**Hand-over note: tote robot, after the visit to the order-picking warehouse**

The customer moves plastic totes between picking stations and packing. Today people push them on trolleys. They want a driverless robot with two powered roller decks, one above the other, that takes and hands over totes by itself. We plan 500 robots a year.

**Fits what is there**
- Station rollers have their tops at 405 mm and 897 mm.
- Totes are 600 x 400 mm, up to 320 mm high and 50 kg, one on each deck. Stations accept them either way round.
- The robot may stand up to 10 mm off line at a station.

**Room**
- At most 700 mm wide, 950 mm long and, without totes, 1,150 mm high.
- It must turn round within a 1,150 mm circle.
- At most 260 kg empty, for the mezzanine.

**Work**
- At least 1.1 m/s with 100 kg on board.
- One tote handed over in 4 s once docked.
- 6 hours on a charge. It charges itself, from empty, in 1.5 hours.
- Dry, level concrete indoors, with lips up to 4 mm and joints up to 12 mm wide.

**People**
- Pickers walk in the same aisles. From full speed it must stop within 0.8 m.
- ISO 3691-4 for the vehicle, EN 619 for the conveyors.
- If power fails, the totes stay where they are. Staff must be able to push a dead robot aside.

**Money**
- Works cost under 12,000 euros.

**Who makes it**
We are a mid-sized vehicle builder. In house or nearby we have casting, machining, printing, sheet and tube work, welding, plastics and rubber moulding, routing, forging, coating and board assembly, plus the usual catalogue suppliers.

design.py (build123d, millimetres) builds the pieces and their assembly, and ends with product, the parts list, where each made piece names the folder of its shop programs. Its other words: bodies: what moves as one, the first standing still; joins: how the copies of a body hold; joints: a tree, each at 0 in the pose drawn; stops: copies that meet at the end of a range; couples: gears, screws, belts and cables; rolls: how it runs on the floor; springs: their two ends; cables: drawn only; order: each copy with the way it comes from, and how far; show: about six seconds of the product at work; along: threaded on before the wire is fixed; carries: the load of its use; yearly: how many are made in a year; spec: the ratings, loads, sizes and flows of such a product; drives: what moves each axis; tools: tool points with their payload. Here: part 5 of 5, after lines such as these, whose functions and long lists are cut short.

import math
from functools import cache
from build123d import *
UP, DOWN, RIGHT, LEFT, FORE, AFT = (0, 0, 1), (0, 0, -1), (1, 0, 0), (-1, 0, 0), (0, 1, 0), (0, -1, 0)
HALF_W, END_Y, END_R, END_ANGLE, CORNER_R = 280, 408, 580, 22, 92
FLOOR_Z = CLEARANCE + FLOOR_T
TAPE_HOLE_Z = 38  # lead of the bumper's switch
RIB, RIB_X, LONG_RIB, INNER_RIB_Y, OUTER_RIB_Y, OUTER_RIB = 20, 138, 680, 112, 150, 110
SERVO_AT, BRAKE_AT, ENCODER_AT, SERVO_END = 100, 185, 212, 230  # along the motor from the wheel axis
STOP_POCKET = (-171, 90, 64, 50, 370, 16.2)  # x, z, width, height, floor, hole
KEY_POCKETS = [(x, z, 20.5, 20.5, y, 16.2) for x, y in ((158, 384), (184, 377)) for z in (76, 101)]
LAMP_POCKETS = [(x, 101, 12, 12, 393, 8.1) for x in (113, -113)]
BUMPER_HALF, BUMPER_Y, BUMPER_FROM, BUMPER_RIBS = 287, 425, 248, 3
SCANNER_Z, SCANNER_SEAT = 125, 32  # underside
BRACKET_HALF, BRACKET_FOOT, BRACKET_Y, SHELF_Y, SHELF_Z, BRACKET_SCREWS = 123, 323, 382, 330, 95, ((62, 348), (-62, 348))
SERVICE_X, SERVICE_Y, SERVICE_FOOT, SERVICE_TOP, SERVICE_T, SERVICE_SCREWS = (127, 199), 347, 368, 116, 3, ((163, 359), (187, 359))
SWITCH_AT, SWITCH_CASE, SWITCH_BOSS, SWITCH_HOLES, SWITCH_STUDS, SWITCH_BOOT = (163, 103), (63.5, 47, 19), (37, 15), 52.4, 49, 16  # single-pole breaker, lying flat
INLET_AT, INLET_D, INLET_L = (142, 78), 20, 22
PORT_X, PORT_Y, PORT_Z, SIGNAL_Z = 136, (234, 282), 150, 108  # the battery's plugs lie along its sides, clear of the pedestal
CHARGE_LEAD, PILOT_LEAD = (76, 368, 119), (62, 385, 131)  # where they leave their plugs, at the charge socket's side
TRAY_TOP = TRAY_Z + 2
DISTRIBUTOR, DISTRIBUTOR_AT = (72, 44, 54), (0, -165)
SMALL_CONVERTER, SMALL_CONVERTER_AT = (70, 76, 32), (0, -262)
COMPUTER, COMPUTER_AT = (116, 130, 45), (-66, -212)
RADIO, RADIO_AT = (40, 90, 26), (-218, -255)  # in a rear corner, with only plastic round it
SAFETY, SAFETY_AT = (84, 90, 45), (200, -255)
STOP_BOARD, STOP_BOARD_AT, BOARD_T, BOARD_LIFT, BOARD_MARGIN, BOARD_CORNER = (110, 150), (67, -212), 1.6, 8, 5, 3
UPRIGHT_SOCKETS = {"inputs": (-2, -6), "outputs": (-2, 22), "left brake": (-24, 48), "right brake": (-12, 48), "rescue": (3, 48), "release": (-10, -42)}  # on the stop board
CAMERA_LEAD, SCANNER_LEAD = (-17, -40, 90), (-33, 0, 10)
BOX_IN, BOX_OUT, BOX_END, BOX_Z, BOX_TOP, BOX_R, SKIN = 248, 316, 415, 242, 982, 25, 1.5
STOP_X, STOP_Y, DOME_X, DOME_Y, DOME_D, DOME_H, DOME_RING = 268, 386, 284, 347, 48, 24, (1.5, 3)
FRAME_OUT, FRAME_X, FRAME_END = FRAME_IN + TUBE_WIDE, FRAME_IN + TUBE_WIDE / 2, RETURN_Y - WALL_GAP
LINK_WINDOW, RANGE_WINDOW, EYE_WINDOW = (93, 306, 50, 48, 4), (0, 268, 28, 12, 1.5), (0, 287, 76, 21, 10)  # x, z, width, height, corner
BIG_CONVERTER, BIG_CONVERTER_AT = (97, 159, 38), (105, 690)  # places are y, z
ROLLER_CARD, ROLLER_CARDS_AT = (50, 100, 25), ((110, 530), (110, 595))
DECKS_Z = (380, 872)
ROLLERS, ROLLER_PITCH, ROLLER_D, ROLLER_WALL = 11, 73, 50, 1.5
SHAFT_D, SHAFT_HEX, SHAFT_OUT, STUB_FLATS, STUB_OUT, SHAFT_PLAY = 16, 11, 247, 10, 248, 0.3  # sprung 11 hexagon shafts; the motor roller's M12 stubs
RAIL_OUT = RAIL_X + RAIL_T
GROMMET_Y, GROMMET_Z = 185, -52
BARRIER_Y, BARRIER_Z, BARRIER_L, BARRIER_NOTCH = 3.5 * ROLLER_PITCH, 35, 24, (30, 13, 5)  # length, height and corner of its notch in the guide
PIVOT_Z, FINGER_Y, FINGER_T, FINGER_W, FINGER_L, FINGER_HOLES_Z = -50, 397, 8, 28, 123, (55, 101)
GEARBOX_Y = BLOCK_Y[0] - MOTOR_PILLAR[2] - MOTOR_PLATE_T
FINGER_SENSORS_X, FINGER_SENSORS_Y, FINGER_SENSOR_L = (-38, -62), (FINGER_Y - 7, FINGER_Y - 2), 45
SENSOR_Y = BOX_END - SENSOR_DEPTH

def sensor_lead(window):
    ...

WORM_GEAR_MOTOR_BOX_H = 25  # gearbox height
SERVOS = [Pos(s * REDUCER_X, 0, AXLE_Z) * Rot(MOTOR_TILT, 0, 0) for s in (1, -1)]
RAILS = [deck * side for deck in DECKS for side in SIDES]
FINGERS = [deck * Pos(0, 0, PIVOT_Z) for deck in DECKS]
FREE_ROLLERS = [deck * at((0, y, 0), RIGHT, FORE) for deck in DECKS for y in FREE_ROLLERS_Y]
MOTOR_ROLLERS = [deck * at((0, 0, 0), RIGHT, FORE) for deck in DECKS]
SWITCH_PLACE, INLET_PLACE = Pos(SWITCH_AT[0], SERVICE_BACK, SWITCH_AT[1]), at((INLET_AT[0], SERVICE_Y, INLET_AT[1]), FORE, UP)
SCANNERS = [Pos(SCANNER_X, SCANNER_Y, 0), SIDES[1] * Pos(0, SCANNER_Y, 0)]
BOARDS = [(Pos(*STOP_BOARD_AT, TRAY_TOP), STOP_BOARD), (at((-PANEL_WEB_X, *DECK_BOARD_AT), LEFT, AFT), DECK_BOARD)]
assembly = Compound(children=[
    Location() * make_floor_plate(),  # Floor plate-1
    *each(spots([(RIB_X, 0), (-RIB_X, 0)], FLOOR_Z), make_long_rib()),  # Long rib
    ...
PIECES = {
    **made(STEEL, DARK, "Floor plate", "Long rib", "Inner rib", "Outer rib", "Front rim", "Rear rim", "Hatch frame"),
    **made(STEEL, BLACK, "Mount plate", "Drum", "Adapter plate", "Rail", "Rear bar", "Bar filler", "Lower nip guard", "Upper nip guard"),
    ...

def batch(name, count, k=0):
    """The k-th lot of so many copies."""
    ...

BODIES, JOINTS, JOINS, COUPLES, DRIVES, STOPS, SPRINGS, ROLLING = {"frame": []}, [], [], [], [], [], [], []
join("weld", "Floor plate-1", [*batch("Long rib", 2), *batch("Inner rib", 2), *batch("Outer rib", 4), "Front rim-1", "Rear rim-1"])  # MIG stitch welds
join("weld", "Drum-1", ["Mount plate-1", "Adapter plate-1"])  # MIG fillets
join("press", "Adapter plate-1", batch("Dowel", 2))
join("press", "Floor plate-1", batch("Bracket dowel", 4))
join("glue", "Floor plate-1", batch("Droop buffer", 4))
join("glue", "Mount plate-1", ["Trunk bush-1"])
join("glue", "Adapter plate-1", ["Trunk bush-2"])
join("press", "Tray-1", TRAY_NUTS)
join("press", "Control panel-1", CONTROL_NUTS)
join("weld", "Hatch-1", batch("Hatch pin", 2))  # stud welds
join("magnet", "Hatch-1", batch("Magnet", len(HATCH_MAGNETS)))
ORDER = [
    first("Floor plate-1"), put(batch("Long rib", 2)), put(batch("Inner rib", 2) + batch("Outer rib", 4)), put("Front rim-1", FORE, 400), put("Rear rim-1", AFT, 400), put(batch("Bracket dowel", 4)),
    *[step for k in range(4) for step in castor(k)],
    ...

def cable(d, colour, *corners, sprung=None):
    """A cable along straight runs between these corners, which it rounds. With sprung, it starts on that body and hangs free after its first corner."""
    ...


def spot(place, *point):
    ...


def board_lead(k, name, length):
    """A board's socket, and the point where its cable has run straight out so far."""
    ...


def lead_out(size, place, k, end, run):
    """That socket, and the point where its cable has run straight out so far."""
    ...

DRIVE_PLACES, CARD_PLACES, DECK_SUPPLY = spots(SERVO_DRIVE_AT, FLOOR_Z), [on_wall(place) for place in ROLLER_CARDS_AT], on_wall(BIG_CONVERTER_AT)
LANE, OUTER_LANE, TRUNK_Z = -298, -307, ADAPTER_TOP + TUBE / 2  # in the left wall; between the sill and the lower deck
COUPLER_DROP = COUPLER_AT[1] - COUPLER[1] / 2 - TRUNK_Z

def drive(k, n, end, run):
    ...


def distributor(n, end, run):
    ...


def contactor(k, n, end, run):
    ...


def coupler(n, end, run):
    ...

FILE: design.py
def upright_lead(name, rise):
    """An upright socket of the stop board, and the point where its cable has risen so far."""
    return [spot(BOARDS[0][0], *UPRIGHT_SOCKETS[name], BOARD_LIFT + BOARD_T + 10 + z) for z in (0, rise)]


def to_safety(name, d, n, rise, run, *corners):
    """From the stop board, over to the safety controller."""
    return cable(d, "yellow", *upright_lead(name, rise), *corners, *lead_out(SAFETY, Pos(*SAFETY_AT, TRAY_TOP), n, 1, run)[::-1])


def load_cores():
    """Plus runs from the battery's load plug through the main switch, and then beside minus to the distributor."""
    fed, live = [spot(SWITCH_PLACE, s * SWITCH_STUDS / 2, -SWITCH_CASE[1] - SWITCH_BOOT, 0) for s in (-1, 1)]
    plus, minus = [lead_out(DISTRIBUTOR, Pos(*DISTRIBUTOR_AT, FLOOR_Z) * Pos(aside, 0, 0), -1, 1, 36)[::-1] for aside in (3.5, -3.5)]
    return [
        cable(6, "red", (PORT_X + 10, 254, PORT_Z), (live.X, 254, PORT_Z), (live.X, 254, live.Z), live),
        cable(6, "red", fed, (fed.X, 265, fed.Z), (146, 225, 105), (145, 140, 142), (138, 75, 143), (68, 9, 130), (16, -48, 108), *plus),
        cable(6, "black", *battery(1, PORT_Z, 79), (62, 15, 137), (10, -42, 114), *minus),
    ]


def scanner(k, run):
    x, y, z = SCANNER_LEAD
    return [spot(SCANNERS[k], x - out, y, SCANNER_Z + z) for out in (0, run)]


def battery(side, z, y, x=PORT_X):
    """A plug on the battery's side, and its cable's straight run back to this y."""
    return [(side * x, PORT_Y[0], z), (side * x, y, z)]


def converter(n, end, run):
    return lead_out(SMALL_CONVERTER, Pos(*SMALL_CONVERTER_AT, FLOOR_Z), n, end, run)


def computer(n, end, run, aside=0):
    return lead_out(COMPUTER, Pos(*COMPUTER_AT, TRAY_TOP) * Pos(aside, 0, 0), n, end, run)


def in_wall(name, d, z, *corners):
    """From the deck board's top or bottom edge, out past the frame's tubes, and along the wall at this height."""
    mouth, bend = board_lead(1, name, 14)
    return cable(d, "grey", mouth, bend, (LANE, mouth.Y, bend.Z + math.copysign(48, bend.Z - mouth.Z)), (LANE, mouth.Y, z), *corners)


def wheel_leads(k):
    servo, s = SERVOS[k], (1, -1)[k]
    inner = [(s * 168, 45, 156), (s * 84, -20, 104), (s * 84, -92, 64), *drive(k, 0, 1, 30)[::-1]]
    outer = [(s * 188, 20, 160), (s * 136, -36, 112), (s * 136, -92, 76), *drive(k, 1, 1, 28)[::-1]]
    across = [(72, -55, 160)] if s > 0 else [(-70, -55, 160), (43, -120, 160)]
    return [
        cable(3, "yellow", spot(servo, 2.5, BRAKE_AT + 4, 34), spot(servo, 2.5, 110, 34), (s * 178, 32, 165), *across, *upright_lead(("right", "left")[k] + " brake", 32)[::-1], sprung=("right bridge", "left bridge")[k]),
        cable(6, "orange", spot(servo, -10, 145, 38), spot(servo, -10, 110, 38), *(inner, outer)[k], sprung=("right bridge", "left bridge")[k]),
        cable(5, "green", spot(servo, 10, ENCODER_AT + 1, 36), spot(servo, 10, 110, 36), *(outer, inner)[k], sprung=("right bridge", "left bridge")[k]),
        cable(6, "red", *distributor(s, -1, 118), *drive(k, -1, -1, 25)[::-1]),
    ]


def deck_leads(k):
    name, beam, finger, hole, s = ("lower", "upper")[k], DECKS_Z[k] + BARRIER_Z, DECKS_Z[k] + PIVOT_Z, DECKS_Z[k] + GROMMET_Z, (1, -1)[k]
    motor_y, (up_x, down_x), (up_y, down_y) = GEARBOX_Y - WORM_GEAR_MOTOR_BOX_H / 2, FINGER_SENSORS_X, [y - FINGER_SENSOR_L for y in FINGER_SENSORS_Y]
    through = lambda y, z: [(LANE, GROMMET_Y + y, hole + s * z), (-200, GROMMET_Y + y, hole + s * z)]
    return [
        *[in_wall(f"{name} {end} barrier", 3, beam, (LANE, y, beam), (-RAIL_OUT - 4, y, beam)) for end, y in (("front", BARRIER_Y), ("rear", -BARRIER_Y))],
        in_wall(f"{name} finger", 3.5, hole + 4 * s, *through(0, 4), (105, GROMMET_Y, finger), (105, motor_y, finger), (65, motor_y, finger)),
        in_wall(f"{name} finger up", 3, hole, *through(4, 0), (up_x, 220, finger), (up_x, up_y, finger)),
        in_wall(f"{name} finger down", 3, hole - 4 * s, *through(0, -4), (down_x, 240, finger - 8 * s), (down_x, 320, finger), (down_x, down_y, finger)),
        cable(3, "grey", *board_lead(1, f"{name} card", 25), *lead_out(ROLLER_CARD, CARD_PLACES[k], (1, 0)[k], -1, 30)[::-1]),
        cable(5, "red", *lead_out(BIG_CONVERTER, DECK_SUPPLY, -k, 1, 45 - 23 * k), *lead_out(ROLLER_CARD, CARD_PLACES[k], 0, 1, 70 - 23 * k)[::-1]),
    ]


def emitter_leads(k):
    """Two leads from one socket, across under the rollers through both rear grommets, and up outside the right rail."""
    beam, hole, (mouth, bend) = DECKS_Z[k] + BARRIER_Z, DECKS_Z[k] + GROMMET_Z, board_lead(1, ("lower", "upper")[k] + " emitters", 25)
    leads = []
    for s in (1, -1):
        shift, y, z = Vector(0, 0, 1.6 * s * (-1, 1)[k]), 2 * s - GROMMET_Y, hole - 3
        wall = [mouth + shift, bend + shift + (0, 2 * s, 0), (OUTER_LANE, bend.Y + 2 * s, bend.Z + (-60, 60)[k]), (OUTER_LANE, y, z + (40, -40)[k]), (OUTER_LANE, y, z)]
        leads.append(cable(3, "grey", *wall, (-OUTER_LANE, y, z), (-OUTER_LANE, s * BARRIER_Y, beam), (RAIL_OUT + 4, s * BARRIER_Y, beam)))
    return leads


def to_front(name, d, run, z, *corners):
    """From the stop board's right edge, across in front of the posts, and forward along the battery's left side."""
    mouth, bend = board_lead(0, name, run)
    return cable(d, "yellow", mouth, bend, (bend.X, -140, z), (RIB_X, -60, z), (RIB_X, 105, z), (-RIB_X, 105, z), (-RIB_X, 290, z), *corners)

def to_right_wall(name, run, lane, y, *corners):
    """From the deck board's rear edge, and across under the upper rollers through both rear grommets."""
    (mouth, bend), z = board_lead(1, name, run), DECKS_Z[1] + GROMMET_Z + 2.5
    return cable(4, "grey", mouth, bend, (lane, bend.Y, 700), (lane, bend.Y, z), (lane, y, z), (FRAME_X, y, z), *corners)


def key_lead(x, y, z, lane, *corners):
    """From behind a key of the rear panel, up to a lane along the tray's rear edge."""
    return cable(2.5, "grey", (-x, -y, z), (-x, -lane, z), *corners)


def lamp_leads(pocket, lane, *corners):
    """A pilot lamp's two flying leads, one above the other."""
    x, z, _, _, y, _ = pocket
    way = [Vector(c) for c in ((-x, 9 - y, z), (-x, -lane, z), *corners)]
    return [cable(1.4, colour, *[p + Vector(0, 0, lift) for p in way]) for colour, lift in (("red", 0.9), ("black", -0.9))]


# Rails
#   51.2 V, 50 A fuse, 2 x 6 mm2: the battery's load plug, through the main switch, to the power distributor. The power key switches the battery's protection board; the computer reads its state by CAN.
#   The distributor's electronic fuses: 15 A to each servo drive (25 A for seconds) and 10 A to the decks, all 2 x 1.5 mm2 and off without the safety controller's enable;
#     5 A to the chassis converter, 2 x 0.75 mm2, always on. Their soft start charges the drives' and converters' capacitors, after the deck contactor has closed without current.
#   51.2 V decks: distributor, deck contactor, pedestal, coupler, deck converter.
#   Charging, 58.4 V 30 A, 2 x 6 mm2, 40 A fuse: socket, charge contactor, the battery's dock plug. The contacts are dead unless docked: the coil's current comes from the
#     safety controller, at standstill only, and runs through the two pilot pins, which the charger bridges.
#   Charging by hand, 58.4 V 10 A, 2 x 1.5 mm2, 16 A fuse: the service inlet, straight to the battery's hand-charge port. It wakes a flat pack, and its diode keeps the inlet dead.
#   24 V chassis, 5 A: chassis converter to the stop board, whose fused branches feed the computer, safety controller, scanners, drive logic, brakes and the deck board's logic.
#   24 V rescue, 1 A fuse: a hand-held supply on the service inlet's other two poles opens both wheel brakes, and feeds nothing else, so a dead robot can be pushed.
#   24 V decks, 10 A: deck converter to both roller cards and the deck board's finger bridges. Without it the rollers' brakes close and hold the totes (140 N, against 75 in a stop).
# Wheel servo: its servo drive, orange lead. Encoder: the same drive, green lead. Drives: CAN from the computer.
# Wheel brake, 0.3 A: yellow lead from the stop board, fed by its own safe output of the safety controller, or through diodes by the release key or the rescue supply.
# Motor rollers, with their Hall sensors and brakes: a roller card each, set by the deck board. Finger motors: a bridge each on the deck board. A finger that leaves its
#   "up" sensor unasked stops the robot, and is raised again.
# Finger sensors, light barriers and their emitters, docking link, range sensor and beacons: the deck board, which reports by CAN through the trunk.
# Safety controller, by the stop board's sockets. In: four stop buttons in two pulsed channels, each tape switch on an 8k2 input, two OSSDs of each scanner, both drives'
#   encoder outputs, both contactors' mirror contacts, the brakes' release line, which bars torque while it is live, and the reset key, which counts on its release.
#   Out: a quick stop for each drive, two torque-off channels to both, each brake, the distributor's enable, both coils, the stop lamp, and four lines that choose the scanners' fields.
#   A field, tape or button brakes the wheels by their motors at 1.5 m/s2, and the controller watches that ramp on both encoders (SS1-r). At standstill, or as soon as a wheel is
#   0.1 m/s above the ramp, it takes torque off and closes both spring brakes (1.9 m/s2 laden): from 1.26 m/s the robot stands within 0.63 m, or 0.7 with a fault.
#   Tapes and buttons also drop the deck contactor at once, and then the enable. Fields follow the measured speed and direction: 0.8 m ahead at 1.26 m/s; only the leading scanner
#   guards a straight run, so the robot can back away; it docks with the smallest field at 0.1 m/s, where it stops within the bumper's travel.
# Floor camera, depth camera, scanners' data, radio, touchscreen, the start key and the run lamp: the computer. There is no fan.
# The boards' sockets differ by rows and ways: a supply's plug fits only its own inlet, and a lead that fits another socket comes to no harm there.
# Each cable holds all its cores, ends in keyed plugs and is tied down every 150; cores, ties and most plugs are not drawn
CABLES = [
    *load_cores(),
    cable(7, "red", (INLET_AT[0] - 3, SERVICE_Y - INLET_L, INLET_AT[1]), (INLET_AT[0] - 3, PORT_Y[1], INLET_AT[1])),
    cable(3, "grey", (INLET_AT[0] + 5, SERVICE_Y - INLET_L, INLET_AT[1]), (INLET_AT[0] + 5, 315, INLET_AT[1]), (153, 285, 80), (151, 235, 117), (150, 110, 120), (142, 60, 124), (142, -30, 146), (67, -62, 150), *upright_lead("rescue", 28)[::-1]),
    cable(11.5, "red", CHARGE_LEAD, (135, CHARGE_LEAD[1], 124), (135, 230, 124), (135, 52, 77), *contactor(1, -1, -1, 30)[::-1]),
    cable(11.5, "red", *contactor(1, -1, 1, 50), *battery(-1, PORT_Z, 52)[::-1]),
    cable(5, "red", *distributor(0, -1, 40), (1, -270, 81), (3, -326, 85), *converter(-1, -1, 26)[::-1]),
    cable(4, "red", *converter(1, -1, 25), *board_lead(0, "supply", 38)[::-1]),
    cable(6, "red", *distributor(0, 1, 59), contactor(0, -1, 1, 0)[0]),
    cable(6, "red", *contactor(0, 1, 1, 26), (-10, -35, 124), (-13, -16, 175), (-20, 20, 282), (-130, 76, TRUNK_Z), *coupler(-1, -1, COUPLER_DROP)[::-1]),
    cable(6, "red", *coupler(-1, 1, 20), (OUTER_LANE, 110, 428), (OUTER_LANE, 255, 470), *lead_out(BIG_CONVERTER, DECK_SUPPLY, 1, 1, 70)[::-1]),
    cable(4, "red", *lead_out(BIG_CONVERTER, DECK_SUPPLY, -1, -1, 14), *board_lead(1, "supply", 14)[::-1]),
    cable(7, "grey", *board_lead(0, "trunk", 50), (10, -21, 172), (8, -21, 286), (-130, -21, TRUNK_Z + 4), (-215, 34, TRUNK_Z + 4), *coupler(1, -1, COUPLER_DROP - 4)[::-1]),
    in_wall("trunk", 7, 455, (LANE, 15, 436), *coupler(1, 1, 20)[::-1]),
    cable(4, "blue", *computer(-1, 1, 35), (-22, 0, 165), (-22, 0, 286), (-150, 10, 279), (-240, 20, 279), *coupler(0, -1, COUPLER_DROP + 8)[::-1]),
    cable(4, "blue", *coupler(0, 1, 18), (-260, 10, 402), (-260, -310, 402), (-260, -310, 283), (0, -310, sensor_lead(EYE_WINDOW)), (0, -SENSOR_Y, sensor_lead(EYE_WINDOW))),
    to_safety("inputs", 8, 0, 33, 42, (151, -178, 170)),
    to_safety("outputs", 7, -1, 46, 65),
    cable(3, "grey", *board_lead(0, "distributor", 21), *distributor(1, 1, 18)[::-1]),
    cable(3, "grey", *board_lead(0, "deck coil", 23), (130, -120, 134), (10, -73, 110), *contactor(0, 0, 1, 20)[::-1]),
    cable(3, "grey", *board_lead(0, "charge coil", 19), (141, -163, 120), (66, -52, 126), (47, 70, 84), *contactor(1, 1, -1, 15)[::-1]),
    cable(3, "grey", PILOT_LEAD, (84, *PILOT_LEAD[1:]), (150, 330, 136), (151, 235, 124), (151, 110, 126), (150, -60, 134), (154, -170, 130), *board_lead(0, "pilot", 17)[::-1]),
    cable(4, "grey", *board_lead(0, "computer", 18), *computer(1, 1, 28, 8)[::-1]),
    cable(5, "grey", *board_lead(0, "right drive", 32), *drive(0, -1, 1, 55)[::-1]),
    cable(5, "grey", *board_lead(0, "left drive", 36), (40, -101, 132), (-20, -101, 132), (-67, -101, 110), *drive(1, -1, 1, 59)[::-1]),
    cable(3, "violet", *computer(0, -1, 47), *drive(1, 0, -1, 44)[::-1]),
    cable(3, "violet", *drive(1, 1, -1, 34), (-50, -314, 88), (50, -314, 88), *drive(0, 1, -1, 34)[::-1]),
    *wheel_leads(0), *wheel_leads(1), *deck_leads(0), *deck_leads(1), *emitter_leads(0), *emitter_leads(1),
    cable(5, "black", (-STUB_OUT, 0, DECKS_Z[0]), (OUTER_LANE, 0, DECKS_Z[0]), (OUTER_LANE, 0, 495), *lead_out(ROLLER_CARD, CARD_PLACES[0], -1, -1, 30)[::-1]),
    cable(5, "black", (-STUB_OUT, 0, DECKS_Z[1]), (-268, 0, DECKS_Z[1]), (-268, 45, 860), (OUTER_LANE, 45, 825), (OUTER_LANE, 10, 760), (OUTER_LANE, 10, 630), *lead_out(ROLLER_CARD, CARD_PLACES[1], 1, -1, 25)[::-1]),
    in_wall("link", 3, TRUNK_Z + 26, (LANE, 100, TRUNK_Z + 26), (LANE, 315, TRUNK_Z + 10), (LINK_WINDOW[0], 315, TRUNK_Z + 10), (LINK_WINDOW[0], 370, sensor_lead(LINK_WINDOW)), (LINK_WINDOW[0], SENSOR_Y, sensor_lead(LINK_WINDOW))),
    in_wall("range", 3, TRUNK_Z + 16, (LANE, 100, TRUNK_Z + 16), (LANE, 295, TRUNK_Z + 9), (0, 295, TRUNK_Z - 7), (0, 370, sensor_lead(RANGE_WINDOW)), (0, SENSOR_Y, sensor_lead(RANGE_WINDOW))),
    in_wall("left beacon", 3.5, 940, (-DOME_X, DOME_Y, 940), (-DOME_X, DOME_Y, BOX_TOP - 12)),
    cable(4, "yellow", *board_lead(1, "left stop", 90), (OUTER_LANE, -270, 700), (OUTER_LANE, -270, 934), (-STOP_X, -STOP_Y, 934), (-STOP_X, -STOP_Y, BOX_TOP - 29.5)),
    to_right_wall("right beacon", 70, LANE, -GROMMET_Y - 2.5, (DOME_X, -DOME_Y, 880), (DOME_X, -DOME_Y, BOX_TOP - 12)),
    to_right_wall("right stop", 50, LANE - 5, 2.5 - GROMMET_Y, (262, -60, 880), (262, 300, 934), (STOP_X, STOP_Y, 934), (STOP_X, STOP_Y, BOX_TOP - 29.5)),
    to_front("front scanner", 6, 24, 173, (-160, 318, 150), *scanner(0, 26)[::-1]),
    to_front("front stop", 4, 34, 179, (-151, 298, 169), (STOP_POCKET[0], 321, STOP_POCKET[1]), (STOP_POCKET[0], STOP_POCKET[4] - 30, STOP_POCKET[1])),
    to_front("front tape", 2.5, 17, 183, (-137, 304, 168), (-135, 338, 110), (-133, 366, 64), (-127, 384, 39), (-70, 392, TAPE_HOLE_Z), (0, 392, TAPE_HOLE_Z), (0, END_Y, TAPE_HOLE_Z)),
    cable(2.5, "yellow", *board_lead(0, "rear tape", 11), (126, -339, 96), (132, -366, 63), (127, -384, 39), (70, -392, TAPE_HOLE_Z), (0, -392, TAPE_HOLE_Z), (0, -END_Y, TAPE_HOLE_Z)),
    cable(4, "yellow", *board_lead(0, "rear stop", 18), (160, -311, 110), (164, -319, 108), (-STOP_POCKET[0], -330, STOP_POCKET[1]), (-STOP_POCKET[0], 30 - STOP_POCKET[4], STOP_POCKET[1])),
    cable(6, "yellow", *board_lead(0, "rear scanner", 25), *scanner(1, 50)[::-1]),
    cable(4, "blue", *computer(0, 1, 31), (CAMERA_LEAD[0], -55, CAMERA_LEAD[2]), CAMERA_LEAD),
    cable(4, "blue", *computer(-1, 1, 18, -10), (-200, -135, 125), *lead_out(RADIO, Pos(*RADIO_AT, TRAY_TOP), 0, 1, 40)[::-1]),
    cable(4, "grey", *computer(0, 1, 30, -10), (-76, 40, 130), (-76, 106, 112), *battery(-1, SIGNAL_Z - 5, 108, PORT_X - 2)[::-1]),
    cable(4, "blue", *computer(1, -1, 20), (-35, -345, 106), (-35, -BRACKET_Y - 2, 106)),
    key_lead(KEY_POCKETS[1][0], KEY_POCKETS[1][4] - 24, KEY_POCKETS[1][1], 346, (-135, -346, 146), *computer(-1, -1, 69, -4)[::-1]),
    key_lead(KEY_POCKETS[2][0], KEY_POCKETS[2][4] - 24, KEY_POCKETS[2][1], 337, (-135, -337, 140), (-40, -327, 143), (57, -327, 143), *upright_lead("release", 21)[::-1]),
    key_lead(KEY_POCKETS[0][0], KEY_POCKETS[0][4] - 24, KEY_POCKETS[0][1], 327, (-142, -327, 128), (-142, 20, 128), *battery(-1, SIGNAL_Z + 5, 100, PORT_X - 2)[::-1]),
    key_lead(KEY_POCKETS[3][0], KEY_POCKETS[3][4] - 24, KEY_POCKETS[3][1], 322, (-150, -322, 149), (67, -322, 149), *board_lead(0, "reset", 35)[::-1]),
    *lamp_leads(LAMP_POCKETS[0], 360, *computer(-1, -1, 30, 9)[::-1]),
    *lamp_leads(LAMP_POCKETS[1], 365, (55, -345, 108), *board_lead(0, "stop lamp", 8)[::-1]),
]

product = {
    "name": "Two-tier roller conveyor mobile robot",
    "yearly": 500,
    "pieces": PIECES,
    "bodies": BODIES,
    "joins": JOINS,
    "joints": JOINTS,
    "stops": STOPS,
    "couples": COUPLES,
    "springs": SPRINGS,
    "drives": DRIVES,
    "rolls": {"along": list(FORE), "wheels": ROLLING},
    "tools": [{"on": f"Motor roller core-{k + 1}", "at": [0, 0, z + ROLLER_D / 2], "payload_kg": 50} for k, z in enumerate(DECKS_Z)],  # a tote lies on eight rollers at once
    "carries": [{"on": batch("Roller tube", 10, k)[1:-1], "newtons": 500} for k in range(2)],
    "cables": CABLES,
    "order": ORDER,
    "show": [
        {"move": {"roll": 500}, "seconds": 1.6},
        {"move": {"lower finger": 90, "upper finger": 90}, "light": True, "seconds": 0.7},
        {"move": {"lower rollers": 1440, "upper rollers": -1440}, "seconds": 1.8, "steady": True},
        {"move": {"lower finger": 0, "upper finger": 0}, "seconds": 0.7},
        {"move": {"roll": 0}, "seconds": 1.6},
    ],
    "spec": {"size": [2 * BOX_OUT, 2 * BUMPER_Y, BOX_TOP + DOME_H], "grams": 220000, "volts": 51.2, "watts": 180, "run_hours": 6},
}
